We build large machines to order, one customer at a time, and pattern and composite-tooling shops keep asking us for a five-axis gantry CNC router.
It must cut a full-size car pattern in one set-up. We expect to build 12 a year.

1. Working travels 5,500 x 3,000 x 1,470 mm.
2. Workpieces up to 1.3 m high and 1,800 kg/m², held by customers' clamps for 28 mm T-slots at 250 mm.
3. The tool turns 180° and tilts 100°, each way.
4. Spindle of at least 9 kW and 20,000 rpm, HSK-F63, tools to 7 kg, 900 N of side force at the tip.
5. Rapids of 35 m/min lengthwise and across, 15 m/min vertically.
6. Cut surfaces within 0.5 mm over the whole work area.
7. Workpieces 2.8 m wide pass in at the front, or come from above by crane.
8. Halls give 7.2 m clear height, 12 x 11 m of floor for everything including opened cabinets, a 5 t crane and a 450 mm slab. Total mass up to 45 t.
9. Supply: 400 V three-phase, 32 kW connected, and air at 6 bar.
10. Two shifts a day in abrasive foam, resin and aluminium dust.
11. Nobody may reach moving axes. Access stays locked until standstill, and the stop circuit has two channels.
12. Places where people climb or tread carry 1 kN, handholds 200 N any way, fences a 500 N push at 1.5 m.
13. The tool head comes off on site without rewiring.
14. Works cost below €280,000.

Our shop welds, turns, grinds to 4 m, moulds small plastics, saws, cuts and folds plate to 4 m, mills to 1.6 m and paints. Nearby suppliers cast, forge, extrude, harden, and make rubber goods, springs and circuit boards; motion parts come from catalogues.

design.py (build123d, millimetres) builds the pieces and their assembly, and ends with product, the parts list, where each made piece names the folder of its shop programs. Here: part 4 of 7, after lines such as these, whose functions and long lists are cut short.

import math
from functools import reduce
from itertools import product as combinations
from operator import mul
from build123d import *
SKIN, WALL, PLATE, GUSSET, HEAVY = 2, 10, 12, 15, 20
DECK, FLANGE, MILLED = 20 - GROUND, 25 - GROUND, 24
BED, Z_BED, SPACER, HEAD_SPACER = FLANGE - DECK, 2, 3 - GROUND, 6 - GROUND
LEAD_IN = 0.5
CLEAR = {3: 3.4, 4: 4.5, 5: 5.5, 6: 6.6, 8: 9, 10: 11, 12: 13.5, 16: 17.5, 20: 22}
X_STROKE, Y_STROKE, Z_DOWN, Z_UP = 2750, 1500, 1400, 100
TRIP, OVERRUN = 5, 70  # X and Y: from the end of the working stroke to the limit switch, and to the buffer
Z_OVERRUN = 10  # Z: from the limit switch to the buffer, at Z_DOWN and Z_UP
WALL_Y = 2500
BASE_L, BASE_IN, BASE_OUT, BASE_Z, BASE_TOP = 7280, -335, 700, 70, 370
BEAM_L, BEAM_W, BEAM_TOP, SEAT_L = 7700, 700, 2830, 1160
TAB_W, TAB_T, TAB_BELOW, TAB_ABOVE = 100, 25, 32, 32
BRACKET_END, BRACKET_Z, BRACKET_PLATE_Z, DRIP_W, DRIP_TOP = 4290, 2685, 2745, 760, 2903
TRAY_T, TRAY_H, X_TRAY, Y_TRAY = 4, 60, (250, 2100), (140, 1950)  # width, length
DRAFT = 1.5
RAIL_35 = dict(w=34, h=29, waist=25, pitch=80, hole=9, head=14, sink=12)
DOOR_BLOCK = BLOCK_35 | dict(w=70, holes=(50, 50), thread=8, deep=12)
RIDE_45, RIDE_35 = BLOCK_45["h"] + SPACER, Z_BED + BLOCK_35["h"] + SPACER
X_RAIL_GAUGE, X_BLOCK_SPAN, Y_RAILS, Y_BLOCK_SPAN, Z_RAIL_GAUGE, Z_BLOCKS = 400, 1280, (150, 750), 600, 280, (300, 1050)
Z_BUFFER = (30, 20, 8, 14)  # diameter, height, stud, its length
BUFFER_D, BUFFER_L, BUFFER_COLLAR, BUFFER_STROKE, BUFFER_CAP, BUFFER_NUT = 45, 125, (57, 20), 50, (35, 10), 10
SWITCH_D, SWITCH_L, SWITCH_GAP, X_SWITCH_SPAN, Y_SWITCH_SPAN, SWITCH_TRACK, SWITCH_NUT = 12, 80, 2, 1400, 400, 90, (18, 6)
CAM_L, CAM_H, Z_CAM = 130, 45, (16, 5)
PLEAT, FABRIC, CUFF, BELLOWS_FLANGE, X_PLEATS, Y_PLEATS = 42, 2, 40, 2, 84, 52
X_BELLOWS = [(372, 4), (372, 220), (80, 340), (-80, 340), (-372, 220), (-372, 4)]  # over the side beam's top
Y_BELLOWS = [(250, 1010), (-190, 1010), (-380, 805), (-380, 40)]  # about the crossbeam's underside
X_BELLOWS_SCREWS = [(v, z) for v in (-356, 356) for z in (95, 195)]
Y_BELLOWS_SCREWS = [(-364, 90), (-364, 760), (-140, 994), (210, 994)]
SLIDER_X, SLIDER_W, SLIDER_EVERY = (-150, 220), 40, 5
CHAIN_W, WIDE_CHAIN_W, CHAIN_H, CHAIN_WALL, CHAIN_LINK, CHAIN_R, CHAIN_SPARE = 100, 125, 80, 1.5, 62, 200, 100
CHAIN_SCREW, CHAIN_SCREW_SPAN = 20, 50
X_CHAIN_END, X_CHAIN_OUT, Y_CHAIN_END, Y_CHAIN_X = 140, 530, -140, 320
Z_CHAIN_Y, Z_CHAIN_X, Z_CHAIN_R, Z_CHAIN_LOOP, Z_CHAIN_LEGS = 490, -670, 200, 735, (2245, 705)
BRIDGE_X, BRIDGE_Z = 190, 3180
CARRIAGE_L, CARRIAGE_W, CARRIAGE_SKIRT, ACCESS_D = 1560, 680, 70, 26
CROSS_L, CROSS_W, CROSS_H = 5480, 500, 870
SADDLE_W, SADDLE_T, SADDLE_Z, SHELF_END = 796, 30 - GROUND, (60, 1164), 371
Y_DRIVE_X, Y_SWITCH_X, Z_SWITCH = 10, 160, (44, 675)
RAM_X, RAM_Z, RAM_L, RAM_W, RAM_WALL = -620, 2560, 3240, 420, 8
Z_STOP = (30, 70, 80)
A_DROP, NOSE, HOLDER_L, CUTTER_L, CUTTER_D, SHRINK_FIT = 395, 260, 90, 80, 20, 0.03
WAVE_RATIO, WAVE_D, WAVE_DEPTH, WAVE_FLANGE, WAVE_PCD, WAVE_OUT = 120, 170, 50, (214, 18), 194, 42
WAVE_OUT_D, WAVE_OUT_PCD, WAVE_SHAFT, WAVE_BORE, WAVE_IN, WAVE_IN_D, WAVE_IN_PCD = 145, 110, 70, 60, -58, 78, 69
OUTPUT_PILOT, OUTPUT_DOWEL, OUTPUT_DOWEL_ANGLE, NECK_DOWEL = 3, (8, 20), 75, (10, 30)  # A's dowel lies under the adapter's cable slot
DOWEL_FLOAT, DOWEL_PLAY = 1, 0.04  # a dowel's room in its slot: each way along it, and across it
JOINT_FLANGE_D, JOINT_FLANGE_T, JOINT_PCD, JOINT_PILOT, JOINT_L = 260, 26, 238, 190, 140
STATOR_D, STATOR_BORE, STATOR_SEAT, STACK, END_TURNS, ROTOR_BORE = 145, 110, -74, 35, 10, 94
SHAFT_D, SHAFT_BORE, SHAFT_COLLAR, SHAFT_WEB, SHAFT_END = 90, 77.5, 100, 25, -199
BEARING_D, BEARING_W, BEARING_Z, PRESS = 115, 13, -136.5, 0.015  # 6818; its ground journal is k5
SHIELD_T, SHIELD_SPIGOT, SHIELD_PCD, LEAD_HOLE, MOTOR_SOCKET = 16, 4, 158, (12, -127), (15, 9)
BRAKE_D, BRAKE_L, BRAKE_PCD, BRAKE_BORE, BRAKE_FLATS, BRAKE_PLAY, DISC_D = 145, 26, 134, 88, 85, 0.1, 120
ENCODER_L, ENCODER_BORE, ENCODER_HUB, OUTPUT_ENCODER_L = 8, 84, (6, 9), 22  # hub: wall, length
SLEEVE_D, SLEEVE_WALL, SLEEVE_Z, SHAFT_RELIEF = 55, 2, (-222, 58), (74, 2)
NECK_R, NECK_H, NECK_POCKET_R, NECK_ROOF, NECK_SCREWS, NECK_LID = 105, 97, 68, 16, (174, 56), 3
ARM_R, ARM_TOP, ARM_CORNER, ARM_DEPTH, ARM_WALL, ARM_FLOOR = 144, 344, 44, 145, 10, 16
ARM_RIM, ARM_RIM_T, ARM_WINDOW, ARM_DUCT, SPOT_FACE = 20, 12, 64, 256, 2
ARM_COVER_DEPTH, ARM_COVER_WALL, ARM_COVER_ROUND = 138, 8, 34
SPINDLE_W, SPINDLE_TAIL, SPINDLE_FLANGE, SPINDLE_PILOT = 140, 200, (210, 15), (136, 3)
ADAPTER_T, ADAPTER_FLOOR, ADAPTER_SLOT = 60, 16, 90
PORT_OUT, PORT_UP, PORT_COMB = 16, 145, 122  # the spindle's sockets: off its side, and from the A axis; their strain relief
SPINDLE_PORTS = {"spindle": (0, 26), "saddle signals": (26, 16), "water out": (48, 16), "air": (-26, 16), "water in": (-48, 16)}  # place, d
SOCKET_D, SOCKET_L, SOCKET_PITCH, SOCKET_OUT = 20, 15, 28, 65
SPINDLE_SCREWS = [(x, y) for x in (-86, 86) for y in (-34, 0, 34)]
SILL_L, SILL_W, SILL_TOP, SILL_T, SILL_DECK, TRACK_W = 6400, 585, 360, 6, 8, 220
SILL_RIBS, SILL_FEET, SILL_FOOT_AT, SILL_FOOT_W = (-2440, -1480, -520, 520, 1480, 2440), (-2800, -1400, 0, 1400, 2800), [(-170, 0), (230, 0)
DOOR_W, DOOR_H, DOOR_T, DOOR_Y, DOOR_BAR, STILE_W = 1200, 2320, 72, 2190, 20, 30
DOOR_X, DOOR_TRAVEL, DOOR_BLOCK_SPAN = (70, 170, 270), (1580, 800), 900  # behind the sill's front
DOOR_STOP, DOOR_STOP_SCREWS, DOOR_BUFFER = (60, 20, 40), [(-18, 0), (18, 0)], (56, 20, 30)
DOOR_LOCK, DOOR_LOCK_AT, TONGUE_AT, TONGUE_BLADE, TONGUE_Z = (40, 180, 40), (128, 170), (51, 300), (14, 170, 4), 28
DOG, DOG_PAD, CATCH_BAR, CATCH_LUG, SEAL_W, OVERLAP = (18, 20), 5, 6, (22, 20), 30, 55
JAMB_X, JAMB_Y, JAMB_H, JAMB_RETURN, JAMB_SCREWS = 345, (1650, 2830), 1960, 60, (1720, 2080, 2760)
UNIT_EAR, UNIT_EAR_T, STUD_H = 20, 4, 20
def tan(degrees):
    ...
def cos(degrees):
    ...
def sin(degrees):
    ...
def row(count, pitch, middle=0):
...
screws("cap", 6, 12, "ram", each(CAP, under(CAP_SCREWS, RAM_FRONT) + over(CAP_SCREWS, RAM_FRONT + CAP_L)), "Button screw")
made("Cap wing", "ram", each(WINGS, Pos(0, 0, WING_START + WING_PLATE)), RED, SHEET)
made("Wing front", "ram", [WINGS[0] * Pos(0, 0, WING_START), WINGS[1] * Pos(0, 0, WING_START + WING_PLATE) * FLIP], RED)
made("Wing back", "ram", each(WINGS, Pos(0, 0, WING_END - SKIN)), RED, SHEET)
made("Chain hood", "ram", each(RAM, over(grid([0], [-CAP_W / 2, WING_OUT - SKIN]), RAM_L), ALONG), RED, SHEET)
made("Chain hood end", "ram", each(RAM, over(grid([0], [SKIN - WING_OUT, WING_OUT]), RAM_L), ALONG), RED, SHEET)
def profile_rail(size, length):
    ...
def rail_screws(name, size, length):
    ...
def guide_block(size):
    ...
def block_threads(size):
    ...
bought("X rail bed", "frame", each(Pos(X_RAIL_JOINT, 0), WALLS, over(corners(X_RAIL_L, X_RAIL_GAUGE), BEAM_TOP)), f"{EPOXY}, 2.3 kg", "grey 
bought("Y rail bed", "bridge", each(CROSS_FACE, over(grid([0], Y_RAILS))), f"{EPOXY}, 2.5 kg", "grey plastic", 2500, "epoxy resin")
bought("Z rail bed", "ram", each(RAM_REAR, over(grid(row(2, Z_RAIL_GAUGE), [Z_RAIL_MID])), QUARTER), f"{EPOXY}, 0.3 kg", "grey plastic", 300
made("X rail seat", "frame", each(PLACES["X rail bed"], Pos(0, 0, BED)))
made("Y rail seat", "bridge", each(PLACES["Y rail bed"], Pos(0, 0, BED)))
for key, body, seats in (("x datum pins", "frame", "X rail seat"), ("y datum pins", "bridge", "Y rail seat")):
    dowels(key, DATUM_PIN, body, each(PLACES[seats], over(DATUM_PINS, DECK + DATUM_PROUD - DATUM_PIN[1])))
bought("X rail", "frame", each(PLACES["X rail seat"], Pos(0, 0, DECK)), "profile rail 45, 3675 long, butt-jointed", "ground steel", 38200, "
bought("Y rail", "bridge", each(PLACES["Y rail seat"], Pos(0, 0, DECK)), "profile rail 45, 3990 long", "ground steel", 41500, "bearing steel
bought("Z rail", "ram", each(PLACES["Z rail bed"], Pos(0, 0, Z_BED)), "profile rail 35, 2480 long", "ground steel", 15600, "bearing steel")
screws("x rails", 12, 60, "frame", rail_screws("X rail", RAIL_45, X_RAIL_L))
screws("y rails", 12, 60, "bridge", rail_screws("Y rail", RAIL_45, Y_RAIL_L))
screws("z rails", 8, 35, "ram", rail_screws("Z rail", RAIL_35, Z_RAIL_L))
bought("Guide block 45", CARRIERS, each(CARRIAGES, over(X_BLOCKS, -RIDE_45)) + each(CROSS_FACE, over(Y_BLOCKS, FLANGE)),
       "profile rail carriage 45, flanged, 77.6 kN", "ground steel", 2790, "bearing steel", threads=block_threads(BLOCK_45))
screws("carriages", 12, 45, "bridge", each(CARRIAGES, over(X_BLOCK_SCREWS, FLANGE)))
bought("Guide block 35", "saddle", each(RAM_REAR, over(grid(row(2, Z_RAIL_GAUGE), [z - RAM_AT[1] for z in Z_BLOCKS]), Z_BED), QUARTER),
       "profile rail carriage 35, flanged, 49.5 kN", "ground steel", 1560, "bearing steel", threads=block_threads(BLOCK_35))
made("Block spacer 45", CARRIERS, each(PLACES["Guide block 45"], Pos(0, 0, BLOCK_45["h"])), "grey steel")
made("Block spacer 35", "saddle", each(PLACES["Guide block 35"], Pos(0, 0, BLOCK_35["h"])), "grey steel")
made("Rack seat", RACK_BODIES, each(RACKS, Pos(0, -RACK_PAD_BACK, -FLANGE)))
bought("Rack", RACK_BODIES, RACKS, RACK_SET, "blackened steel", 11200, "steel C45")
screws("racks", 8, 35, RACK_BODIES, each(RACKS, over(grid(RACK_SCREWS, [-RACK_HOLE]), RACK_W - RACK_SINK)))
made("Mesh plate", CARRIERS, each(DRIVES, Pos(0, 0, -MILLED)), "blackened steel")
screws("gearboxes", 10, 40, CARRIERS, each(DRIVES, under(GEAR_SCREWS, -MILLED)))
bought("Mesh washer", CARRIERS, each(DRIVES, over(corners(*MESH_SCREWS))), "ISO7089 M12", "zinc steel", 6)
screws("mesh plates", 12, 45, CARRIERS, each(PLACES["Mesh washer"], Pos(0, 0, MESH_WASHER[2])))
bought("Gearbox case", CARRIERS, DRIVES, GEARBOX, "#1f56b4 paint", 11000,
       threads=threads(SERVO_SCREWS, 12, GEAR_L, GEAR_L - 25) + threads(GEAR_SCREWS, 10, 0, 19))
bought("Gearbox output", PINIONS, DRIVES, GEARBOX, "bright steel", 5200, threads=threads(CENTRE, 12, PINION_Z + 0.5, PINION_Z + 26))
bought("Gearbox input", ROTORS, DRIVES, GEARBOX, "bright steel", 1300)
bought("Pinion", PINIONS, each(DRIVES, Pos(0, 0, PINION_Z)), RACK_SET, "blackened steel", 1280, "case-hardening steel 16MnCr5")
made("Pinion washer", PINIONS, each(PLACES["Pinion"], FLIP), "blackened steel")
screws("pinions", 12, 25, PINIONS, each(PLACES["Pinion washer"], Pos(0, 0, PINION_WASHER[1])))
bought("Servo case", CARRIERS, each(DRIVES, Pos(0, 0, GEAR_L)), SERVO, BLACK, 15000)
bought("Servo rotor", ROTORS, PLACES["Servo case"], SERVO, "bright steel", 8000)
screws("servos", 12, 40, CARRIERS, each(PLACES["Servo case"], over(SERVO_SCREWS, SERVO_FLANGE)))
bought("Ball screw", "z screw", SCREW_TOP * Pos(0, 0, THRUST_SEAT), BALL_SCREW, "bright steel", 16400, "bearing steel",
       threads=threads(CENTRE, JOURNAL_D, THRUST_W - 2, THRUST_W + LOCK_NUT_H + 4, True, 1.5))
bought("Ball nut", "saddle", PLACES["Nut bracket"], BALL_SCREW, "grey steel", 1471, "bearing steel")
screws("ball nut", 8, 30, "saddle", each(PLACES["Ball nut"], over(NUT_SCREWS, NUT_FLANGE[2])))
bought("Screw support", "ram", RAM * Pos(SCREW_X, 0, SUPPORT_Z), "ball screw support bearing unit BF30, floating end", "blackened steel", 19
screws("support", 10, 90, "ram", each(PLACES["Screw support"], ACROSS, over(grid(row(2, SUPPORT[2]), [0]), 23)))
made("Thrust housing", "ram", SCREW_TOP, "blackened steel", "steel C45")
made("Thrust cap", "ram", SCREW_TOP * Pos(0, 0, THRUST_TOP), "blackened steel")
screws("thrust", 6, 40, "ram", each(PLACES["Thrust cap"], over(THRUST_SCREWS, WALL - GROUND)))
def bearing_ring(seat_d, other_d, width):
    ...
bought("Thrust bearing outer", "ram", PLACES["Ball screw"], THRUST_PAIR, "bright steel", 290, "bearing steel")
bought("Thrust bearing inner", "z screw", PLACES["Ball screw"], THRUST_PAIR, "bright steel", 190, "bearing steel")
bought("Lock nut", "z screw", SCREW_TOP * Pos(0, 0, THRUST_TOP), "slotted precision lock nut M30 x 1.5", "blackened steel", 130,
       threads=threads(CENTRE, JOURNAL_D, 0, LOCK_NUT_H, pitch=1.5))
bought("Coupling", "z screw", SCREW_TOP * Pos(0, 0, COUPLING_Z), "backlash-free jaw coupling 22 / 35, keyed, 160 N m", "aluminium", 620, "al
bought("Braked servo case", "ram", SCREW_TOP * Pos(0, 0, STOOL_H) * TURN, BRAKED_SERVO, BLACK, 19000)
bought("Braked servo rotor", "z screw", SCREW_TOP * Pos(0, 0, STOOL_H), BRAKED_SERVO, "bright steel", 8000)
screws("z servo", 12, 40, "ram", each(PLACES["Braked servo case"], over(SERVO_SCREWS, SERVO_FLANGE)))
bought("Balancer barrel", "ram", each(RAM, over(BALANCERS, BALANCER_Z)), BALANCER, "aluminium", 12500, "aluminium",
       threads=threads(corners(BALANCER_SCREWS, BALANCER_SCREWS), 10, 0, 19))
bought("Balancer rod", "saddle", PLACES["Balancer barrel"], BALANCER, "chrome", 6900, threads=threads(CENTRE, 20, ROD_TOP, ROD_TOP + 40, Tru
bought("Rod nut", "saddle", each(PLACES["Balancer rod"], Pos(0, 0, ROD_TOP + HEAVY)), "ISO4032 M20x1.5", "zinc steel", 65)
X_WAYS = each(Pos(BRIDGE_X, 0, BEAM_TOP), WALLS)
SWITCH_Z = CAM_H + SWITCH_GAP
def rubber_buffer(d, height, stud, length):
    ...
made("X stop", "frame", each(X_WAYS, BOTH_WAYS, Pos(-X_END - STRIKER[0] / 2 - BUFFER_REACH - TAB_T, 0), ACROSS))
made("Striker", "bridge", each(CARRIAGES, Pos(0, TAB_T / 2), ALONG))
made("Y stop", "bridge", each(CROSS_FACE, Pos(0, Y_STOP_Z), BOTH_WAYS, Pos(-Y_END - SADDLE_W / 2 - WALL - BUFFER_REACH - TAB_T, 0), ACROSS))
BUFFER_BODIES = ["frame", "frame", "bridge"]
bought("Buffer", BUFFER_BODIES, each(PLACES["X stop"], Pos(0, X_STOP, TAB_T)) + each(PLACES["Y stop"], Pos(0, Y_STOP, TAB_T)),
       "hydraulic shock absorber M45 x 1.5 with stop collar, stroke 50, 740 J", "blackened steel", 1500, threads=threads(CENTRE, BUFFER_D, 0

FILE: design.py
def make_buffer_nut():
    with BuildPart() as nut:
        boss(BUFFER_COLLAR[0], BUFFER_NUT)
        holes(CENTRE, BUFFER_D, BUFFER_NUT)
        windows([rect(5, 5, *point) for point in ring(BUFFER_COLLAR[0], 4)], BUFFER_NUT)
    return nut.part


bought("Buffer nut", BUFFER_BODIES, each(PLACES["Buffer"], under(CENTRE, -TAB_T)), "slotted lock ring M45 x 1.5", "blackened steel", 70,
       threads=threads(CENTRE, BUFFER_D, 0, BUFFER_NUT, pitch=1.5))


def make_ram_buffer():
    with BuildPart() as stop:
        rubber_buffer(*Z_BUFFER)
    return stop.part


bought("Ram buffer", "ram", each(RAM, over(Z_BUFFERS, Z_STOPS[0][1] + Z_STOP[0] / 2) + under(Z_BUFFERS, RAM_L)),
       "rubber stop buffer 30 x 20, stud M8", "black rubber", 35, "rubber", threads=threads(CENTRE, Z_BUFFER[2], 0, -Z_BUFFER[3], True))


def make_limit_cam():
    with BuildPart() as cam:
        pad(span(-CAM_L / 2, CAM_L / 2, 0, CAM_H), WALL)
    return cam.part


made("Limit cam", ["frame", "frame", "bridge"], each(X_WAYS, over(grid(row(2, 2 * (X_STROKE + TRIP) + X_SWITCH_SPAN + CAM_L), [SWITCH_TRACK + WALL / 2])), ALONG)
     + each(BRIDGE, over(grid([Y_SWITCH_X - WALL / 2], row(2, 2 * (Y_STROKE + TRIP) + Y_SWITCH_SPAN + CAM_L)), CROSS_H), ACROSS))
Z_SWITCHES = grid(row(2, Z_RAIL_GAUGE + 2 * Z_SWITCH[0]), [Z_SWITCH[1] - RAM_AT[1]])


def make_ram_cam():
    with BuildPart() as cam:
        pad(rect(Z_CAM[0], CAM_L), Z_CAM[1])
    return cam.part


made("Ram cam", "ram", [RAM_REAR * Pos(y, z + lift) for (y, z), lift in zip(Z_SWITCHES, (Z_OVERRUN - Z_UP - CAM_L / 2, Z_DOWN - Z_OVERRUN + CAM_L / 2))])


def make_limit_switch():
    with BuildPart() as switch:
        boss(SWITCH_D, SWITCH_L)
    return switch.part


bought("Limit switch", CARRIERS, each(X_WAYS, over(X_SWITCHES, SWITCH_Z)) + each(BRIDGE, over(Y_SWITCHES, CROSS_H + SWITCH_Z)), *PROXIMITY,
       threads=threads(CENTRE, SWITCH_D, 0, SWITCH_L, True, 1))
bought("Limit switch", "saddle", each(RAM_REAR, over(Z_SWITCHES, Z_CAM[1] + SWITCH_GAP)), *PROXIMITY, key="z switches",
       threads=PIECES["Limit switch"]["threads"])


def make_sensor_lock_nut():  # keeps the gap as it is set
    with BuildPart() as nut:
        pad(hexagon(SWITCH_NUT[0]), SWITCH_NUT[1])
        holes(CENTRE, SWITCH_D, SWITCH_NUT[1])
    return nut.part


bought("Sensor lock nut", ["bridge", "saddle"], each(CARRIAGES, over(X_SWITCHES, FLANGE)) + each(BRIDGE, over(Y_SWITCHES, SHELF_Z + FLANGE))
       + each(RAM_REAR, over(Z_SWITCHES, RIDE_35 + FLANGE)), "ISO4035 M12x1", "zinc steel", 8)


# ================================================================ Bellows and cable chains
def way_cover(profile, length, pleats, screw_holes):
    """Pleated fabric between two end flanges; a plain cuff at each end leaves room for the spanner."""
    step = (length - 2 * CUFF) / (2 * pleats)
    folds = [(BELLOWS_FLANGE, False), *((CUFF + k * step, k % 2) for k in range(2 * pleats + 1)), (length - BELLOWS_FLANGE, False)]
    crest, valley = (inset(profile, by) + inset(profile, by + FABRIC)[::-1] for by in (0, PLEAT - FABRIC))
    add(Solid.make_loft([Wire.make_polygon([(x, y, z) for x, y in (crest if out else valley)]) for z, out in folds], ruled=True))
    for z in (0, length - BELLOWS_FLANGE):
        pad(profile + inset(profile, PLEAT)[::-1], BELLOWS_FLANGE, z)
        holes(screw_holes, CLEAR[6], BELLOWS_FLANGE, z)


def bellows_bolts(name, length, points, sides, bodies):
    """sides: the angle from which each bolt comes into its cuff; bodies: those at each copy's two ends."""
    ends = [Pos(x, y, z) * Rot(0, 0, side) * way for z, way in ((BELLOWS_FLANGE, Pos()), (length - BELLOWS_FLANGE, FLIP))
            for (x, y), side in zip(points, sides)]
    screws("bellows", 6, 10, bodies, each(PLACES[name], ends), "Hex bolt")


FRONT_BELLOWS_L, REAR_BELLOWS_L = (BRACKET_END - CARRIAGE_L / 2 + shift for shift in (BRIDGE_X, -BRIDGE_X))
CROSS_BELLOWS_L = (CROSS_L - SADDLE_W) / 2 - WALL


def make_way_cover_bellows_front():
    with BuildPart() as bellows:
        way_cover(X_BELLOWS, FRONT_BELLOWS_L, X_PLEATS, X_BELLOWS_SCREWS)
    return bellows.part


bought("Way cover bellows front", "frame", each(over(grid([-BRACKET_END], row(2, 2 * WALL_Y)), BEAM_TOP), ACROSS),
       "pleated bellows of coated fabric, 744 x 336, 420 to 6600 long, front", "#2a2a2a fabric", 9000, "fabric")


def make_way_cover_bellows_rear():
    with BuildPart() as bellows:
        way_cover(X_BELLOWS, REAR_BELLOWS_L, X_PLEATS, X_BELLOWS_SCREWS)
    return bellows.part

bought("Way cover bellows rear", "frame", each(over(grid([BRACKET_END - REAR_BELLOWS_L], row(2, 2 * WALL_Y)), BEAM_TOP), ACROSS),
       "pleated bellows of coated fabric, 744 x 336, 420 to 6600 long, rear", "#2a2a2a fabric", 9000, "fabric")


def make_way_cover_bellows_cross():
    with BuildPart() as bellows:
        way_cover(Y_BELLOWS, CROSS_BELLOWS_L, Y_PLEATS, Y_BELLOWS_SCREWS)
        for z in row(Y_PLEATS, (CROSS_BELLOWS_L - 2 * CUFF) / Y_PLEATS, CROSS_BELLOWS_L / 2)[3::SLIDER_EVERY]:
            with BuildSketch(Plane.XY.offset(z)):  # sliders, which carry its roof on the crossbeam
                with Locations(*grid(SLIDER_X, [CROSS_H])):
                    Rectangle(SLIDER_W, Y_BELLOWS[0][1] - PLEAT + 3 * FABRIC - CROSS_H, align=(Align.CENTER, Align.MIN))
            extrude(amount=FABRIC / 2, both=True)
    return bellows.part


bought("Way cover bellows cross", "bridge", each(BRIDGE, over(grid([0], [CROSS_BELLOWS_L - CROSS_L / 2, CROSS_L / 2])), ALONG),
       "pleated bellows of coated fabric, 970 x 630, 290 to 4000 long, with PVC sliders", "#2a2a2a fabric", 6500, "fabric")
bellows_bolts("Way cover bellows front", FRONT_BELLOWS_L, X_BELLOWS_SCREWS, (180, 180, 0, 0), ["frame", "bridge"] * 2)
bellows_bolts("Way cover bellows rear", REAR_BELLOWS_L, X_BELLOWS_SCREWS, (180, 180, 0, 0), ["bridge", "frame"] * 2)
bellows_bolts("Way cover bellows cross", CROSS_BELLOWS_L, Y_BELLOWS_SCREWS, (180, 180, 90, 90), ["saddle", "bridge", "bridge", "saddle"])


def chain_seats(legs, backs):
    """Where each end's two screws bear. backs: the side of each leg, along Y, that lies on its support."""
    return [Pos(CHAIN_SCREW - leg, y + back * (CHAIN_H / 2 - CHAIN_WALL), z) * Rot(90 * back, 0, 0) * QUARTER
            for leg, y, back in zip(legs[0], row(2, 2 * legs[1]), backs) for z in row(2, CHAIN_SCREW_SPAN)]


def energy_chain(legs, radius, backs, width=WIDE_CHAIN_W):
    """A closed chain: two legs along X and a half turn about the origin, grooved between its links."""
    turn = round(math.pi * radius / CHAIN_LINK)

    def edge(r, groove):
        notch = ((-3, 0), (0, groove), (3, 0)) if groove else ()
        lower, upper = ([(-leg, r)] + [(u - k * CHAIN_LINK, r + v) for k in range(int(leg / CHAIN_LINK) - 1, 0, -1) for u, v in notch] for leg in legs)
        return [(x, -y) for x, y in lower] + [(r * sin(180 * k / turn), -r * cos(180 * k / turn)) for k in range(turn + 1)] + upper[::-1]

    outer, inner = radius + CHAIN_H / 2, radius - CHAIN_H / 2
    pad(edge(outer, -0.8) + edge(inner, 0.8)[::-1], width, -width / 2)
    windows([edge(outer - CHAIN_WALL, 0) + edge(inner + CHAIN_WALL, 0)[::-1]], width - 2 * CHAIN_WALL, CHAIN_WALL - width / 2)
    for seat in chain_seats((legs, radius), backs):
        holes(CENTRE, CLEAR[6], -CHAIN_WALL, plane=Plane(seat))
        holes(CENTRE, 14, CHAIN_H, 1, Plane(seat))


X_LEGS, Y_LEGS = ([stroke / 2 + CHAIN_SPARE] * 2 for stroke in (X_STROKE, Y_STROKE))
X_LOOP = Pos(BRIDGE_X + X_CHAIN_END + X_LEGS[0], WALL_Y + X_CHAIN_OUT, SOLE_Z - CHAIN_DROP / 2) * ALONG
Y_LOOP = BRIDGE * Pos(Y_CHAIN_X, Y_CHAIN_END - Y_LEGS[0], SHELF_Z - CHAIN_DROP / 2) * Rot(0, 0, -90) * ALONG
Z_LOOPS = each(BRIDGE, over(grid([Z_CHAIN_X], row(2, 2 * Z_CHAIN_Y)), Z_CHAIN_LOOP), ALONG, Rot(0, 0, -90))


def make_energy_chain_tube_x():
    with BuildPart() as chain:
        energy_chain(X_LEGS, CHAIN_R, (-1, 1))
    return chain.part


bought("Energy chain tube X", "frame", X_LOOP, "closed energy chain 125 x 80, 100 x 60 inside, R 200, 3.6 m", "black plastic", 8800, "PA6", flexible=True)


def make_energy_chain_tube_y():
    with BuildPart() as chain:
        energy_chain(Y_LEGS, CHAIN_R, (-1, 1))
    return chain.part


bought("Energy chain tube Y", "bridge", Y_LOOP, "closed energy chain 125 x 80, 100 x 60 inside, R 200, 2.3 m", "black plastic", 5600, "PA6", flexible=True)


def make_energy_chain_tube_z_near():
    with BuildPart() as chain:
        energy_chain(Z_CHAIN_LEGS, Z_CHAIN_R, (1, 1), CHAIN_W)
    return chain.part


bought("Energy chain tube Z near", "ram", Z_LOOPS[0], "closed energy chain 100 x 80, 75 x 60 inside, R 200, 3.6 m, for power", "black plastic", 7900, "PA6", flexible=True)


def make_energy_chain_tube_z_far():
    with BuildPart() as chain:
        energy_chain(Z_CHAIN_LEGS, Z_CHAIN_R, (1, 1), CHAIN_W)
    return chain.part


bought("Energy chain tube Z far", "ram", Z_LOOPS[1], "closed energy chain 100 x 80, 75 x 60 inside, R 200, 3.6 m, for signals and hoses", "black plastic", 7900, "PA6", flexible=True)
screws("chains", 6, 10, ["frame", "bridge"], each(X_LOOP, chain_seats((X_LEGS, CHAIN_R), (-1, 1))), "Button screw")
screws("chains", 6, 10, ["bridge", "saddle"], each(Y_LOOP, chain_seats((Y_LEGS, CHAIN_R), (-1, 1))), "Button screw")
for key, body, loop, legs in (("wall tray nuts", "frame", X_LOOP, X_LEGS), ("bridge tray nuts", "bridge", Y_LOOP, Y_LEGS)):
    clinch_nuts(key, 6, body, each(loop, chain_seats((legs, CHAIN_R), (-1, 1))[:2]), CHAIN_WALL + TRAY_T)
screws("chains", 6, 10, ["ram", "saddle"] * 2, each(Z_LOOPS, chain_seats((Z_CHAIN_LEGS, Z_CHAIN_R), (1, 1))), "Button screw")

# ================================================================ Head
# A joint's origin is the seat of its reducer's flange; its output looks along +Z.
ARM_Y = SPINDLE_W / 2 + ADAPTER_T + WAVE_OUT + JOINT_FLANGE_T
NECK_TOP = A_DROP - HEAD_SPACER - JOINT_FLANGE_T - WAVE_OUT  # over the A axis
C_JOINT = RAM * Pos(0, 0, -HEAD_SPACER - JOINT_FLANGE_T) * FLIP
NECK = C_JOINT * Pos(0, 0, WAVE_OUT)
ARM = NECK * Pos(0, ARM_Y, NECK_TOP) * OUTWARD
A_JOINT = ARM * Pos(0, 0, -JOINT_FLANGE_T) * Rot(0, 180, 0)
SPINDLE = A_JOINT * Pos(0, 0, WAVE_OUT + ADAPTER_T + SPINDLE_W / 2) * Rot(90, 0, 0)
JOINTS, STATORS, JOINT_ROTORS, OUTPUTS = [C_JOINT, A_JOINT], ["ram", "head"], ["c rotor", "a rotor"], ["head", "wrist"]
WAVE_SCREWS, OUTPUT_SCREWS, INPUT_SCREWS = ring(WAVE_PCD, 12), ring(WAVE_OUT_PCD, 12), ring(WAVE_IN_PCD, 6)
SHIELD_SCREWS, BRAKE_SCREWS = ring(SHIELD_PCD, 6), ring(BRAKE_PCD, 3, 30)
SHIELD_BACK = -JOINT_L - SHIELD_T
BRAKES = each(JOINTS, Pos(0, 0, SHIELD_BACK), Rot(0, 180, 0))
OUTPUT_DOWELS, NECK_DOWELS = ring(WAVE_OUT_PCD, 1, OUTPUT_DOWEL_ANGLE), grid(row(2, NECK_SCREWS[0]), [0])
ENCODER_SEAT = SHIELD_BACK - BRAKE_L


def make_head_spacer():  # ground until C is parallel to Z
    with BuildPart() as spacer:
        boss(JOINT_FLANGE_D, HEAD_SPACER)
        holes(CENTRE, JOINT_PILOT + 1, HEAD_SPACER)
        holes(JOINT_SCREWS, CLEAR[8], HEAD_SPACER)
    return spacer.part


made("Head spacer", "ram", RAM * FLIP, "grey steel")


def make_joint_housing():
    with BuildPart() as housing:
        pilot, stator, rim, floor = JOINT_PILOT / 2 - 0.03, STATOR_D / 2 + 0.03, STATOR_D / 2 - 2.5, -WAVE_DEPTH - 2
        turned([(WAVE_D / 2, 0), (JOINT_FLANGE_D / 2, 0), (JOINT_FLANGE_D / 2, -JOINT_FLANGE_T), (pilot, -JOINT_FLANGE_T), (pilot, floor - 6),
                (WAVE_D / 2, floor - 16), (WAVE_D / 2, -JOINT_L), (stator, -JOINT_L), (stator, STATOR_SEAT), (rim, STATOR_SEAT), (rim, floor),
                (WAVE_D / 2, floor)], [0, 1, 6, 7])
        holes(JOINT_SCREWS, CLEAR[8], -JOINT_FLANGE_T)
        holes(WAVE_SCREWS, 8, -22)
        holes(SHIELD_SCREWS, 5, 14, -JOINT_L)
        holes([(0, LEAD_HOLE[1])], LEAD_HOLE[0], -WAVE_D, plane=Plane.XZ)
    return housing.part


made("Joint housing", STATORS, JOINTS, "black anodised aluminium", ALUMINIUM)
for joint, body, length in zip(JOINTS, STATORS, (50, 40)):
    screws("joints", 8, length, body, each(joint, over(JOINT_SCREWS)))


def make_motor_socket():
    with BuildPart() as socket:
        boss(*MOTOR_SOCKET)
        boss(LEAD_HOLE[0], -10)
    return socket.part


bought("Motor socket", STATORS, each(JOINTS, Pos(0, WAVE_D / 2, LEAD_HOLE[1]), OUTWARD), "keyed power socket M12 x 1, S-coded, 630 V 12 A", "nickel", 20, "brass",
       threads=threads(CENTRE, LEAD_HOLE[0], 0, -10, True, 1))


def make_reducer_case():
    with BuildPart() as case:
        turned([(WAVE_SHAFT / 2 + 0.05, -WAVE_DEPTH), (WAVE_D / 2 - 0.02, -WAVE_DEPTH), (WAVE_D / 2 - 0.02, 0), (WAVE_FLANGE[0] / 2, 0),
                (WAVE_FLANGE[0] / 2, WAVE_FLANGE[1]), (WAVE_D / 2, WAVE_FLANGE[1]), (WAVE_D / 2, WAVE_OUT - OUTPUT_PILOT - 2), (WAVE_OUT_D / 2 + 0.05, WAVE_OUT - OUTPUT_PILOT - 2),
                (WAVE_OUT_D / 2 + 0.05, 2), (WAVE_SHAFT / 2 + 0.05, 2)], [1, 6])
        holes(WAVE_SCREWS, CLEAR[8], WAVE_FLANGE[1])
    return case.part


bought("Reducer case", STATORS, JOINTS, REDUCER, "grey steel", 10000, "alloy steel")
screws("reducers", 8, 35, STATORS, each(JOINTS, over(WAVE_SCREWS, WAVE_FLANGE[1])))


def make_reducer_output():
    with BuildPart() as shaft:
        turned(span(WAVE_SHAFT / 2 + 0.45, WAVE_OUT_D / 2 - 0.02, 2.05, WAVE_OUT), [1, 2])
        holes(OUTPUT_SCREWS, 8, -16, WAVE_OUT)
        holes(OUTPUT_DOWELS, OUTPUT_DOWEL[0], -OUTPUT_DOWEL[1] / 2, WAVE_OUT)
    return shaft.part


bought("Reducer output", OUTPUTS, JOINTS, REDUCER, "bright steel", 3400, "bearing steel", threads=threads(OUTPUT_SCREWS, 8, WAVE_OUT, WAVE_OUT - 16))
dowels("output dowels", OUTPUT_DOWEL, OUTPUTS, each(JOINTS, over(OUTPUT_DOWELS, WAVE_OUT - OUTPUT_DOWEL[1] / 2)))


def make_reducer_input():
    with BuildPart() as shaft:
        turned([(WAVE_BORE / 2, WAVE_IN), (WAVE_IN_D / 2 - 0.02, WAVE_IN), (WAVE_IN_D / 2 - 0.02, -WAVE_DEPTH - 0.05), (WAVE_SHAFT / 2, -WAVE_DEPTH - 0.05),
                (WAVE_SHAFT / 2, WAVE_OUT + 1), (WAVE_BORE / 2, WAVE_OUT + 1)], [1, 4])
        holes(INPUT_SCREWS, 4, 6, WAVE_IN)
    return shaft.part


bought("Reducer input", JOINT_ROTORS, JOINTS, REDUCER, "bright steel", 1100, "alloy steel", threads=threads(INPUT_SCREWS, 4, WAVE_IN, WAVE_IN + 6))


def make_rotor_shaft():  # steps down from the rotor to the bearing, the brake disc and the encoder
    with BuildPart() as shaft:
        seat, journal, web = ROTOR_BORE / 2 - 0.02, (SHAFT_D + PRESS) / 2, WAVE_IN - SHAFT_WEB
        disc, hub = (BRAKE_BORE - BRAKE_PLAY) / 2, ENCODER_BORE / 2 - 0.02
        turned([(WAVE_IN_D / 2, WAVE_IN + 4), (SHAFT_COLLAR / 2, WAVE_IN + 4), (SHAFT_COLLAR / 2, STATOR_SEAT), (seat, STATOR_SEAT), (seat, BEARING_Z),
                (journal, BEARING_Z), (journal, BEARING_Z - BEARING_W), (disc, BEARING_Z - BEARING_W - 2), (disc, ENCODER_SEAT), (hub, ENCODER_SEAT),
                (hub, SHAFT_END), (SHAFT_BORE / 2, SHAFT_END), (SHAFT_BORE / 2, web), (WAVE_BORE / 2 + 0.5, web),
                (WAVE_BORE / 2 + 0.5, WAVE_IN), (WAVE_IN_D / 2, WAVE_IN)], [0, 8, 10])
        windows([rect(WALL, SHAFT_D, x) for x in row(2, BRAKE_FLATS - BRAKE_PLAY + WALL)], -BRAKE_L, SHIELD_BACK)  # flats, which drive the disc
        holes(INPUT_SCREWS, CLEAR[4], -SHAFT_WEB, WAVE_IN)
    return shaft.part


made("Rotor shaft", JOINT_ROTORS, JOINTS, "blackened steel", "steel C45")
screws("rotor shafts", 4, 30, JOINT_ROTORS, each(JOINTS, under(INPUT_SCREWS, WAVE_IN - SHAFT_WEB)))


def make_motor_stator():
    with BuildPart() as stator:
        bore, coil = STATOR_BORE / 2, STATOR_D / 2 - 3.5
        turned([(bore, END_TURNS), (coil, END_TURNS), (coil, 0), (STATOR_D / 2, 0), (STATOR_D / 2, -STACK), (coil, -STACK),
                (coil, -STACK - END_TURNS), (bore, -STACK - END_TURNS)])
    return stator.part


bought("Motor stator", STATORS, each(JOINTS, Pos(0, 0, STATOR_SEAT)), FRAMELESS, "copper", 2300, "laminated silicon steel")


def make_motor_rotor():
    with BuildPart() as rotor:
        turned(span(ROTOR_BORE / 2, STATOR_BORE / 2 - 0.6, -STACK, 0), [3])
    return rotor.part

bought("Motor rotor", JOINT_ROTORS, PLACES["Motor stator"], FRAMELESS, "nickel", 630, "steel ring with neodymium magnets")


def make_end_shield():
    with BuildPart() as shield:
        seat, floor = BEARING_D / 2 + 0.03, BEARING_Z - BEARING_W + JOINT_L  # the ring is bonded, since warm aluminium would let a press fit go
        turned([(seat, SHIELD_SPIGOT), (STATOR_D / 2, SHIELD_SPIGOT), (STATOR_D / 2, 0), (WAVE_D / 2, 0), (WAVE_D / 2, -SHIELD_T),
                (BEARING_D / 2 - 3, -SHIELD_T), (BEARING_D / 2 - 3, floor), (seat, floor)], [0, 1, 4])
        holes(SHIELD_SCREWS, CLEAR[5], -SHIELD_T)
        holes(BRAKE_SCREWS, 4, 13, -SHIELD_T)
    return shield.part


made("End shield", STATORS, each(JOINTS, Pos(0, 0, -JOINT_L)), "black anodised aluminium", ALUMINIUM)
screws("shields", 5, 25, STATORS, each(JOINTS, under(SHIELD_SCREWS, SHIELD_BACK)))


def make_rotor_bearing_outer():
    with BuildPart() as race:
        bearing_ring(BEARING_D, SHAFT_D, BEARING_W)
    return race.part


bought("Rotor bearing outer", STATORS, each(JOINTS, Pos(0, 0, BEARING_Z - BEARING_W)), ROTOR_BEARING, "bright steel", 160, "bearing steel")


def make_rotor_bearing_inner():
    with BuildPart() as race:
        bearing_ring(SHAFT_D, BEARING_D, BEARING_W)
    return race.part


bought("Rotor bearing inner", JOINT_ROTORS, PLACES["Rotor bearing outer"], ROTOR_BEARING, "bright steel", 120, "bearing steel")


def make_brake_magnet():
    with BuildPart() as magnet:
        bore, slot = BRAKE_BORE / 2 + 6, DISC_D / 2 + 0.5
        turned([(bore, 0), (BRAKE_D / 2, 0), (BRAKE_D / 2, BRAKE_L), (bore, BRAKE_L), (bore, 7.1), (slot, 7.1), (slot, 2.9), (bore, 2.9)])
        holes(BRAKE_SCREWS, CLEAR[4], BRAKE_L)
    return magnet.part


bought("Brake magnet", STATORS, BRAKES, BRAKE, "zinc steel", 1450)


def make_brake_disc():  # floats along the shaft's flats
    with BuildPart() as disc:
        hub = BRAKE_BORE / 2 + 5
        turned([(0, 1), (hub, 1), (hub, 3), (DISC_D / 2, 3), (DISC_D / 2, 7), (hub, 7), (hub, 20), (0, 20)])
        with BuildSketch():
            Circle(BRAKE_BORE / 2)
            Rectangle(BRAKE_FLATS, DISC_D, mode=Mode.INTERSECT)
        extrude(amount=BRAKE_L, mode=Mode.SUBTRACT)
    return disc.part


bought("Brake disc", JOINT_ROTORS, BRAKES, BRAKE, "grey steel", 320)


def hub_screw(bore, z):
    """The top of the set screw in an encoder's hub, which begins at z."""
    return Plane((-bore / 2 - ENCODER_HUB[0], 0, z + ENCODER_HUB[1] / 2), z_dir=(-1, 0, 0))


RING_SCREW, SCALE_SCREW = hub_screw(ENCODER_BORE - 0.04, ENCODER_L), hub_screw(SLEEVE_D, OUTPUT_ENCODER_L)


def make_encoder_reader():
    with BuildPart() as reader:
        turned(span(ENCODER_BORE / 2 + ENCODER_HUB[0] + 0.5, BRAKE_D / 2, 0, ENCODER_L))
        holes(BRAKE_SCREWS, CLEAR[4], ENCODER_L)
    return reader.part


bought("Encoder reader", STATORS, each(BRAKES, Pos(0, 0, BRAKE_L)), ENCODER, "green", 110, "aluminium")


def make_encoder_ring():
    with BuildPart() as rim:
        turned(span(ENCODER_BORE / 2, ENCODER_BORE / 2 + ENCODER_HUB[0], 0, ENCODER_L + ENCODER_HUB[1]))
        holes(CENTRE, 4, -ENCODER_HUB[0] - 2, 1, RING_SCREW)
    return rim.part


bought("Encoder ring", JOINT_ROTORS, PLACES["Encoder reader"], ENCODER, "nickel", 200, threads=threads(CENTRE, 4, 0, -ENCODER_HUB[0], plane=RING_SCREW))
screws("encoder rings", 4, 6, JOINT_ROTORS, each(PLACES["Encoder ring"], RING_SCREW.location), "Set screw")


def output_encoder_gap(play):
    hub, rim, low, high = SLEEVE_D / 2 + ENCODER_HUB[0] + play, ENCODER_BORE / 2 + play, OUTPUT_ENCODER_L - 7 - play, OUTPUT_ENCODER_L - 3 + play
    return [(hub, OUTPUT_ENCODER_L - 10), (hub, low), (rim, low), (rim, high), (hub, high)]


def make_output_encoder_case():  # reads the joint's own angle off the cable sleeve, so that the control takes out the gear's wind-up
    with BuildPart() as case:
        gap, recess = output_encoder_gap(0.04), ENCODER_BORE / 2 + ENCODER_HUB[0] + 3
        turned([(recess, 0), (recess, gap[0][1]), *gap, (gap[0][0], OUTPUT_ENCODER_L), (BRAKE_D / 2, OUTPUT_ENCODER_L), (BRAKE_D / 2, 0)])
        boss(*MOTOR_SOCKET, OUTPUT_ENCODER_L, [(0, DISC_D / 2)])  # keyed socket for both encoders and the brake
        holes(BRAKE_SCREWS, CLEAR[4], OUTPUT_ENCODER_L)
    return case.part


bought("Output encoder case", STATORS, each(PLACES["Encoder reader"], Pos(0, 0, ENCODER_L)), OUTPUT_ENCODER, "aluminium", 480, "aluminium")


def make_output_encoder_scale():
    with BuildPart() as disc:
        gap, bore, end = output_encoder_gap(0), SLEEVE_D / 2 + 0.05, OUTPUT_ENCODER_L + ENCODER_HUB[1]
        turned([(bore, gap[0][1]), *gap, (gap[0][0], end), (bore, end)], [0])
        holes(CENTRE, 4, -ENCODER_HUB[0] - 2, 1, SCALE_SCREW)
    return disc.part


bought("Output encoder scale", OUTPUTS, PLACES["Output encoder case"], OUTPUT_ENCODER, "nickel", 220, threads=threads(CENTRE, 4, 0, -ENCODER_HUB[0], plane=SCALE_SCREW))
screws("encoder scales", 4, 6, OUTPUTS, each(PLACES["Output encoder scale"], SCALE_SCREW.location), "Set screw")
screws("brakes", 4, 65, STATORS, each(PLACES["Output encoder case"], over(BRAKE_SCREWS, OUTPUT_ENCODER_L)))


def make_cable_sleeve():  # turns with the output, and keeps the cables off the fast shaft
    with BuildPart() as sleeve:
        boss(SLEEVE_D, SLEEVE_Z[1] - SLEEVE_Z[0])
        holes(CENTRE, SLEEVE_D - 2 * SLEEVE_WALL, SLEEVE_Z[1] - SLEEVE_Z[0])
    return sleeve.part


made("Cable sleeve", OUTPUTS, each(JOINTS, Pos(0, 0, SLEEVE_Z[0])), "aluminium", ALUMINIUM)
NECK_BOLTS = corners(*NECK_SCREWS, (0, NECK_TOP - NECK_H / 2))
ARM_DOWELS = [(x, NECK_TOP - NECK_H / 2) for x, _ in NECK_DOWELS]
NECK_LID_SCREWS = [(0, -NECK_SCREWS[0] / 2)] + grid(row(2, NECK_SCREWS[0]), [0, ARM_Y - 50])


def d_shape(radius, height, z=0, mode=Mode.ADD):
    boss(2 * radius, height, z, mode=mode)
    pad(span(-radius, radius, 0, ARM_Y), height, z, mode=mode)


def dowel_slot(at, d, angle, depth):
    """Clocks a piece on its dowel; the slot points at the pilot or round dowel hole that centres the piece."""
    with BuildSketch() as sketch:
        with Locations(at):
            SlotCenterToCenter(2 * DOWEL_FLOAT, d + DOWEL_PLAY, rotation=angle)
    extrude(sketch.sketch, amount=depth, dir=(0, 0, 1), mode=Mode.SUBTRACT)


def make_neck():
    with BuildPart() as neck:
        d_shape(NECK_R, NECK_H + OUTPUT_PILOT, -OUTPUT_PILOT)
        holes(CENTRE, WAVE_OUT_D, -OUTPUT_PILOT)
        chamfer(neck.faces().sort_by(Axis.Z)[0].inner_wires()[0].edges(), LEAD_IN)
        d_shape(NECK_POCKET_R, NECK_H, NECK_ROOF, Mode.SUBTRACT)
        holes(CENTRE, SLEEVE_D + 0.1, NECK_ROOF)
        holes(CENTRE, *SHAFT_RELIEF)
        holes(OUTPUT_SCREWS, CLEAR[8], NECK_ROOF)
        dowel_slot(OUTPUT_DOWELS[0], OUTPUT_DOWEL[0], OUTPUT_DOWEL_ANGLE, NECK_ROOF)
        holes([(x, NECK_H / 2) for x, _ in NECK_DOWELS], NECK_DOWEL[0], NECK_DOWEL[1] / 2 + 2, -ARM_Y, Plane.XZ)
        holes(NECK_LID_SCREWS, 5, -14, NECK_H)
        holes(corners(*NECK_SCREWS, (0, NECK_H / 2)), 10, 26, -ARM_Y, Plane.XZ)
    return neck.part


made("Neck", "head", NECK, WHITE, ALUMINIUM)
screws("neck", 8, 30, "head", each(NECK, over(OUTPUT_SCREWS, NECK_ROOF)))
dowels("neck dowels", NECK_DOWEL, "head", each(ARM, over(ARM_DOWELS, -NECK_DOWEL[1] / 2)))


def make_neck_lid():
    with BuildPart() as lid:
        d_shape(NECK_R, NECK_LID)
        holes(NECK_LID_SCREWS, CLEAR[5], NECK_LID)
    return lid.part


made("Neck lid", "head", NECK * Pos(0, 0, NECK_H), WHITE, SHEET)
screws("neck lid", 5, 12, "head", each(PLACES["Neck lid"], over(NECK_LID_SCREWS, NECK_LID)), "Button screw")
RIM_SCREW_OUT = ARM_RIM / 2 + 1
RIM_SCREWS = [(0, -ARM_R - RIM_SCREW_OUT), (0, ARM_TOP + RIM_SCREW_OUT)] + grid(row(2, 2 * (ARM_R + RIM_SCREW_OUT)), row(3, 140, 140))


def arm_outline(grow, z):
    r, top = ARM_R + grow, ARM_TOP + grow
    with BuildSketch(Plane.XY.offset(z)) as outline:
        with BuildLine():
            FilletPolyline((r, 0), (r, top), (-r, top), (-r, 0), radius=ARM_CORNER + grow)
            ThreePointArc((-r, 0), (0, -r), (r, 0))
        make_face()
    return outline.sketch


def arm_hollow(depth, wall, floor, edge_round, stock):
    with BuildPart() as hollow:
        extrude(arm_outline(stock * tan(DRAFT) - wall, -stock), amount=stock + depth - floor, taper=DRAFT)
        fillet(hollow.edges().group_by(Axis.Z)[-1], max(edge_round - wall, 5))
    return hollow.part


def arm_casting(depth, wall, floor, edge_round, stock=0, floor_stock=0):
    """One half of the arm: a drafted tub with a rim, open at z = 0."""
    grow, hollow = stock * tan(DRAFT), arm_hollow(depth, wall, floor, edge_round, stock)
    with BuildPart() as casting:
        extrude(arm_outline(grow, -stock), amount=stock + depth + floor_stock, taper=DRAFT)
        if floor_stock:
            fillet(casting.edges().group_by(Axis.Z)[-1], floor_stock)
        elif edge_round:
            fillet(casting.edges().group_by(Axis.Z)[-1], edge_round)
        extrude(arm_outline(grow + ARM_RIM, -stock), amount=stock + ARM_RIM_T, taper=DRAFT)
        fillet(casting.faces().filter_by(Plane.XY).sort_by(Axis.Z)[1].inner_wires()[0].edges(), 3)
        add(hollow, mode=Mode.SUBTRACT)
    return casting.part


def make_arm():
    with BuildPart() as arm:
        add(arm_casting(ARM_DEPTH, ARM_WALL, ARM_FLOOR, 0))
        holes(CENTRE, JOINT_PILOT, ARM_DEPTH)
        holes([(0, ARM_DUCT)], ARM_WINDOW, ARM_DEPTH)
        holes(JOINT_SCREWS, 8, -ARM_FLOOR, ARM_DEPTH)
        holes(NECK_BOLTS, CLEAR[10], ARM_DEPTH)
        holes(ARM_DOWELS[:1], NECK_DOWEL[0], ARM_DEPTH)
        dowel_slot(ARM_DOWELS[1], NECK_DOWEL[0], 0, ARM_DEPTH)
        holes(NECK_BOLTS, 20, ARM_DEPTH - ARM_FLOOR + SPOT_FACE)
        holes(RIM_SCREWS, 5, ARM_RIM_T)
    return arm.part


made("Arm", "head", ARM * Pos(0, 0, ARM_DEPTH) * Rot(0, 180, 0), WHITE, "cast iron")
screws("arm", 10, 35, "head", each(ARM, over(NECK_BOLTS, ARM_FLOOR - SPOT_FACE)))


def make_arm_cover():
    with BuildPart() as cover:
        add(arm_casting(ARM_COVER_DEPTH, ARM_COVER_WALL, ARM_COVER_WALL, ARM_COVER_ROUND))
        holes(RIM_SCREWS, CLEAR[5], ARM_RIM_T)
        holes(RIM_SCREWS, 11, -SPOT_FACE, ARM_RIM_T)
    return cover.part


made("Arm cover", "head", ARM * Pos(0, 0, ARM_DEPTH), RED, "aluminium A356")
screws("arm cover", 5, 20, "head", each(PLACES["Arm cover"], over(RIM_SCREWS, ARM_RIM_T - SPOT_FACE)))


def make_spindle_adapter():  # a cup, piloted on the reducer and on the spindle; the spindle's lines leave by its slot
    with BuildPart() as adapter:
        bore, cup, rim = SLEEVE_D / 2 + 0.05, SPINDLE_PILOT[0] / 2, SPINDLE_FLANGE[0] / 2
        turned([(SHAFT_RELIEF[0] / 2, 0), (WAVE_OUT_D / 2, 0), (WAVE_OUT_D / 2, -OUTPUT_PILOT), (rim, -OUTPUT_PILOT), (rim, ADAPTER_T), (cup, ADAPTER_T),
                (cup, ADAPTER_FLOOR), (bore, ADAPTER_FLOOR), (bore, SHAFT_RELIEF[1]), (SHAFT_RELIEF[0] / 2, SHAFT_RELIEF[1])], [2, 3, 4, 5])
        windows([span(-ADAPTER_SLOT / 2, ADAPTER_SLOT / 2, 0, 2 * rim)], -2 * PORT_OUT, ADAPTER_T)
        holes(OUTPUT_SCREWS, CLEAR[8], ADAPTER_FLOOR)
        dowel_slot(OUTPUT_DOWELS[0], OUTPUT_DOWEL[0], OUTPUT_DOWEL_ANGLE, ADAPTER_FLOOR)
        holes(SPINDLE_SCREWS, 8, -22, ADAPTER_T)
    return adapter.part


made("Spindle adapter", "wrist", A_JOINT * Pos(0, 0, WAVE_OUT), "black anodised aluminium", ALUMINIUM)
screws("adapter", 8, 30, "wrist", each(PLACES["Spindle adapter"], over(OUTPUT_SCREWS, ADAPTER_FLOOR)))
screws("spindle", 8, 30, "wrist", each(PLACES["Spindle adapter"], over(SPINDLE_SCREWS, ADAPTER_T + SPINDLE_FLANGE[1])))


def make_spindle_case():
    with BuildPart() as case:
        pad(octagon(SPINDLE_W, 12), 290, -120)
        pad(octagon(SPINDLE_W - 8, 24), 120 - SPINDLE_TAIL, -120)  # release piston and sensors
        turned([(0, 170), (60, 170), (60, 225), (45, NOSE - 10), (45, NOSE - 2), (0, NOSE - 2)])
        boss(SPINDLE_FLANGE[0], -SPINDLE_FLANGE[1], SPINDLE_W / 2, plane=Plane.XZ)
        boss(SPINDLE_PILOT[0] - 0.04, SPINDLE_PILOT[1], SPINDLE_W / 2, plane=Plane.XZ)
        ports, block = -SPINDLE_W / 2 - PORT_OUT, span(-58, 58, -SPINDLE_W / 2 - 2 * PORT_OUT, 0)
        pad(block, PORT_UP + SOCKET_L - SPINDLE_TAIL, -PORT_UP - SOCKET_L)  # keyed sockets and hose unions on its tail
        pad(block, -6, -PORT_COMB)  # their strain relief
        for name, (x, d) in SPINDLE_PORTS.items():
            boss(d, -SOCKET_L, -PORT_UP, [(x, ports)])
            holes([(x, ports)], LINES[name][0], -6, -PORT_COMB)
        boss(22, 6, SPINDLE_W / 2, [(0, 130)], Plane.YZ)  # tool release button
        holes(SPINDLE_SCREWS, CLEAR[8], SPINDLE_W, plane=Plane.XZ)
        holes(CENTRE, 63.1, NOSE + 100, -100)
        holes(CENTRE, 81, 160.1, -40.05)
    return case.part


bought("Spindle case", "wrist", SPINDLE, ELECTROSPINDLE, "aluminium", 19000, "aluminium")


def make_spindle_shaft():
    with BuildPart() as shaft:
        turned([(0, -99), (31.5, -99), (31.5, -40), (40, -40), (40, 120), (31.5, 120), (31.5, NOSE), (19, NOSE), (17.7, NOSE - 26), (0, NOSE - 26)])  # HSK-F63
    return shaft.part


bought("Spindle shaft", "spindle", SPINDLE, ELECTROSPINDLE, "bright steel", 6000)


def make_tool_holder():
    with BuildPart() as holder:
        turned([(0, -25), (17.75, -25), (19, 0), (31.5, 0), (31.5, 14), (27.5, 16), (27.5, 20), (31.5, 22), (31.5, 26), (21, 26),
                (21, 40), (16.5, HOLDER_L), (0, HOLDER_L)])  # HSK-F63
        holes(CENTRE, CUTTER_D - SHRINK_FIT, -50, HOLDER_L)
    return holder.part


bought("Tool holder", "spindle", SPINDLE * Pos(0, 0, NOSE), "shrink-fit tool holder HSK-F63 x 20", "bright steel", 1000)


def make_cutter():
    with BuildPart() as cutter:
        boss(CUTTER_D, CUTTER_L + 50, -50)
        fillet(cutter.edges().sort_by(Axis.Z)[-1], CUTTER_D / 2 - 0.5)
        windows([span(0, side * CUTTER_D, side * 2, side * CUTTER_D) for side in (-1, 1)], CUTTER_L, 15)  # flutes
    return cutter.part


bought("Cutter", "spindle", SPINDLE * Pos(0, 0, NOSE + HOLDER_L), "HSS ball-nose router bit 20 x 130", "grey steel", 230)


# ================================================================ Sill and doors
SILL = Pos(-BASE_L / 2 - SILL_W, 0, 0)
SILL_HALF, SILL_H = SILL_L / 2 - SILL_T, SILL_TOP - BASE_Z
TRACK_Z = SILL_TOP - DOOR_BLOCK["h"]
DOOR_OUT = DOOR_Y + (DOOR_BLOCK_SPAN + DOOR_BLOCK["length"]) / 2
DOOR_RUNS = [DOOR_BLOCK_SPAN + DOOR_BLOCK["length"] + travel for travel in DOOR_TRAVEL]  # from stop to stop
DOOR_RAIL_L = [run - 12 for run in DOOR_RUNS]
DOOR_RAILS = [(x, DOOR_OUT - run / 2) for x, run in zip(DOOR_X, DOOR_RUNS)]
DOOR_STOPS = [(x, end) for (x, y), run in zip(DOOR_RAILS, DOOR_RUNS) for end in row(2, run + 2 * DOOR_BUFFER[1] + DOOR_STOP[1], y)]
DOOR_BLOCKS = grid([0], row(2, DOOR_BLOCK_SPAN))
DOOR_SCREWS = corners(*DOOR_BLOCK["holes"], *DOOR_BLOCKS)
DOOR_SWITCH_SCREWS, STILES = grid([WALL], row(2, DOOR_LOCK[1] - 40)), grid([SKIN / 2], row(2, DOOR_W - STILE_W))
DOORS = [SILL * Pos(x, side * DOOR_Y, SILL_TOP) for side in (-1, 1) for x in DOOR_X]
SLIDING = [f"{side} {leaf} door" for side in ("near", "far") for leaf in ("front", "middle")]
DOOR_BODIES = [*SLIDING[:2], "frame", *SLIDING[2:], "frame"]
FRONT_DOORS, MIDDLE_DOORS = DOORS[::3], DOORS[1::3]
SHUT_GAP = 2 * (DOOR_Y - DOOR_TRAVEL[0]) - DOOR_W
DOG_RUN = DOOR_TRAVEL[0] - DOOR_TRAVEL[1]
CATCH_GAP = DOG_RUN + DOG[1] + 2 * DOG_PAD  # between its lugs
TONGUE_SCREWS = grid([HEAVY], row(2, 28))
ASTRAGAL = [(6, OVERLAP), (0, 5), (0, -STILE_W)]
JAMB_W = JAMB_Y[1] - JAMB_Y[0]
JAMB = [(SILL_W - JAMB_X - 5, JAMB_W), (0, JAMB_W), (0, 0), (JAMB_RETURN, 0)]
JAMB_FOOT_SCREWS = grid([JAMB_RETURN / 2], [y - JAMB_Y[0] for y in JAMB_SCREWS])


def sill_walls(x, z):
    return each(SILL, over(grid([x], [-SILL_HALF, 0]), z), ACROSS)


def turned_over(place, thickness):
    """The near and the far copy of a piece that is drawn for the far side."""
    return [Pos(0, -2 * place.position.Y, thickness) * place * FLIP, place]


def on_tracks(points):
    return [SILL * Pos(x, side * y, TRACK_Z) for side in (-1, 1) for x, y in points]


def make_sill_track():
    with BuildPart() as track:
        pad(span(SILL_T, TRACK_W, 0, SILL_HALF), PLATE)
        holes([(x, y + u) for (x, y), length in zip(DOOR_RAILS, DOOR_RAIL_L) for u in rail_holes(RAIL_35, length)], 8, PLATE)
        holes([(x + u, y) for x, y in DOOR_STOPS for u, _ in DOOR_STOP_SCREWS], 8, PLATE)
        holes([(DOOR_LOCK_AT[0] + u, DOOR_LOCK_AT[1] + v) for u, v in DOOR_SWITCH_SCREWS], 5, PLATE)
        holes([DOOR_LOCK_AT], CLEAR[12], PLATE)
    return track.part


made("Sill track", "frame", turned_over(SILL * Pos(0, 0, TRACK_Z - PLATE), PLATE), BLACK)


def make_sill_rib():
    with BuildPart() as rib:
        low, high = TRACK_Z - PLATE - BASE_Z, SILL_H - SILL_DECK
        pad([(SILL_T, 0), (SILL_W - SILL_T, 0), (SILL_W - SILL_T, high), (TRACK_W + SILL_T, high), (TRACK_W + SILL_T, low), (SILL_T, low)], SILL_T)
    return rib.part


made("Sill rib", "frame", each(SILL, over(grid([0], SILL_RIBS), BASE_Z), ALONG), BLACK)


def make_sill_step():
    with BuildPart() as plate:
        pad(span(0, SILL_HALF, 0, SILL_TOP - SILL_DECK - TRACK_Z + PLATE), SILL_T)
    return plate.part


made("Sill step", "frame", sill_walls(TRACK_W, TRACK_Z - PLATE), BLACK)


def make_sill_front():
    with BuildPart() as plate:
        pad(span(0, SILL_HALF, 0, SILL_H), SILL_T)
    return plate.part


made("Sill front", "frame", sill_walls(0, BASE_Z), BLACK)


def make_sill_back():
    with BuildPart() as plate:
        pad(span(0, SILL_HALF, 0, SILL_H - SILL_DECK), SILL_T)
    return plate.part


made("Sill back", "frame", sill_walls(SILL_W - SILL_T, BASE_Z), BLACK)


def make_sill_deck():
    with BuildPart() as deck:
        pad(span(TRACK_W, SILL_W, 0, SILL_HALF), SILL_DECK)
        holes([(DOOR_X[2] + x, DOOR_Y + y) for x, y in DOOR_SCREWS] + grid([JAMB_X + JAMB_RETURN / 2], JAMB_SCREWS), 8, SILL_DECK)
    return deck.part


made("Sill deck", "frame", turned_over(SILL * Pos(0, 0, SILL_TOP - SILL_DECK), SILL_DECK), BLACK)


def make_sill_end():
    with BuildPart() as plate:
        pad(span(0, SILL_W, 0, SILL_H), SILL_T)
    return plate.part


made("Sill end", "frame", each(SILL, over(grid([0], [-SILL_HALF, SILL_L / 2]), BASE_Z), ALONG), BLACK)


def make_sill_sole():
    with BuildPart() as sole:
        pad(rect(SILL_W - 2 * SILL_T, SILL_FOOT_W), GUSSET)
        holes(SILL_FOOT_AT, 16, GUSSET)
    return sole.part


made("Sill sole", "frame", each(SILL, over(grid([SILL_W / 2], SILL_FEET), BASE_Z)), BLACK)


def make_sill_foot():
    with BuildPart() as foot:
        turned([(0, 0), (40, 0), (40, 14), (14, 30), (8, 30), (8, BASE_Z + 30), (0, BASE_Z + 30)])
        pad(hexagon(24), 13, 30)
    return foot.part


bought("Sill foot", "frame", each(PLACES["Sill sole"], over(SILL_FOOT_AT, -BASE_Z)), "levelling foot 80, M16, grouted into the slab",
       "blackened steel", 900, threads=threads(CENTRE, 16, 43, BASE_Z + 30, True))


def make_door_rail_long():
    with BuildPart() as rail:
        profile_rail(RAIL_35, DOOR_RAIL_L[0])
    return rail.part


bought("Door rail long", "frame", each(on_tracks(DOOR_RAILS[:1]), QUARTER), "profile rail 35, 2580 long, black chrome", "blackened steel", 16200, "bearing steel")


def make_door_rail_short():
    with BuildPart() as rail:
        profile_rail(RAIL_35, DOOR_RAIL_L[1])
    return rail.part


bought("Door rail short", "frame", each(on_tracks(DOOR_RAILS[1:]), QUARTER), "profile rail 35, 1800 long, black chrome", "blackened steel", 11300, "bearing steel")
screws("door rails", 8, 30, "frame", rail_screws("Door rail long", RAIL_35, DOOR_RAIL_L[0]) + rail_screws("Door rail short", RAIL_35, DOOR_RAIL_L[1]))


def make_door_block():
    with BuildPart() as block:
        guide_block(DOOR_BLOCK)
    return block.part


bought("Door block", SLIDING, each(DOORS[:2] + DOORS[3:5], over(DOOR_BLOCKS, -DOOR_BLOCK["h"]), QUARTER), "profile rail carriage 35, narrow, 49.5 kN",
       "blackened steel", 1140, "bearing steel", threads=block_threads(DOOR_BLOCK))


def make_door_stop():
    with BuildPart() as stop:
        pad(rect(*DOOR_STOP[:2]), DOOR_STOP[2])
        holes(DOOR_STOP_SCREWS, CLEAR[8], DOOR_STOP[2])
    return stop.part


made("Door stop", "frame", on_tracks(DOOR_STOPS), "blackened steel")
screws("door stops", 8, 50, "frame", each(PLACES["Door stop"], over(DOOR_STOP_SCREWS, DOOR_STOP[2])), "Button screw")


def make_door_switch():  # holds a front leaf's tongue until spindle and axes stand still
    with BuildPart() as switch:
        pad(rect(*DOOR_LOCK[:2]), DOOR_LOCK[2])
        windows([rect(TONGUE_BLADE[0] + 2, 80, DOOR_X[0] + TONGUE_AT[0] - DOOR_LOCK_AT[0], y) for y in row(2, DOOR_LOCK[1])], TONGUE_BLADE[2] + 2, TONGUE_Z - 1)
        boss(34, 6, DOOR_LOCK[2])  # escape release, trodden on from inside
        holes(DOOR_SWITCH_SCREWS, CLEAR[5], DOOR_LOCK[2])
    return switch.part


bought("Door switch", "frame", on_tracks([DOOR_LOCK_AT]), "guard locking safety switch, spring to lock, 2500 N, two channels, escape release, 24 V",
       "black plastic", 450, "PBT-GF30")
screws("door switches", 5, 50, "frame", each(PLACES["Door switch"], over(DOOR_SWITCH_SCREWS, DOOR_LOCK[2])))


def make_door_tongue():
    with BuildPart() as tongue:
        x, low = TONGUE_AT[0], TONGUE_Z - DOOR_BLOCK["h"]
        pad(span(WALL, x + TONGUE_BLADE[0] / 2, -24, 24), -UNIT_EAR_T)
        pad(rect(TONGUE_BLADE[0], 48, x), low)
        pad(rect(*TONGUE_BLADE[:2], x), TONGUE_BLADE[2], low)
        holes(TONGUE_SCREWS, CLEAR[5], -UNIT_EAR_T)
    return tongue.part
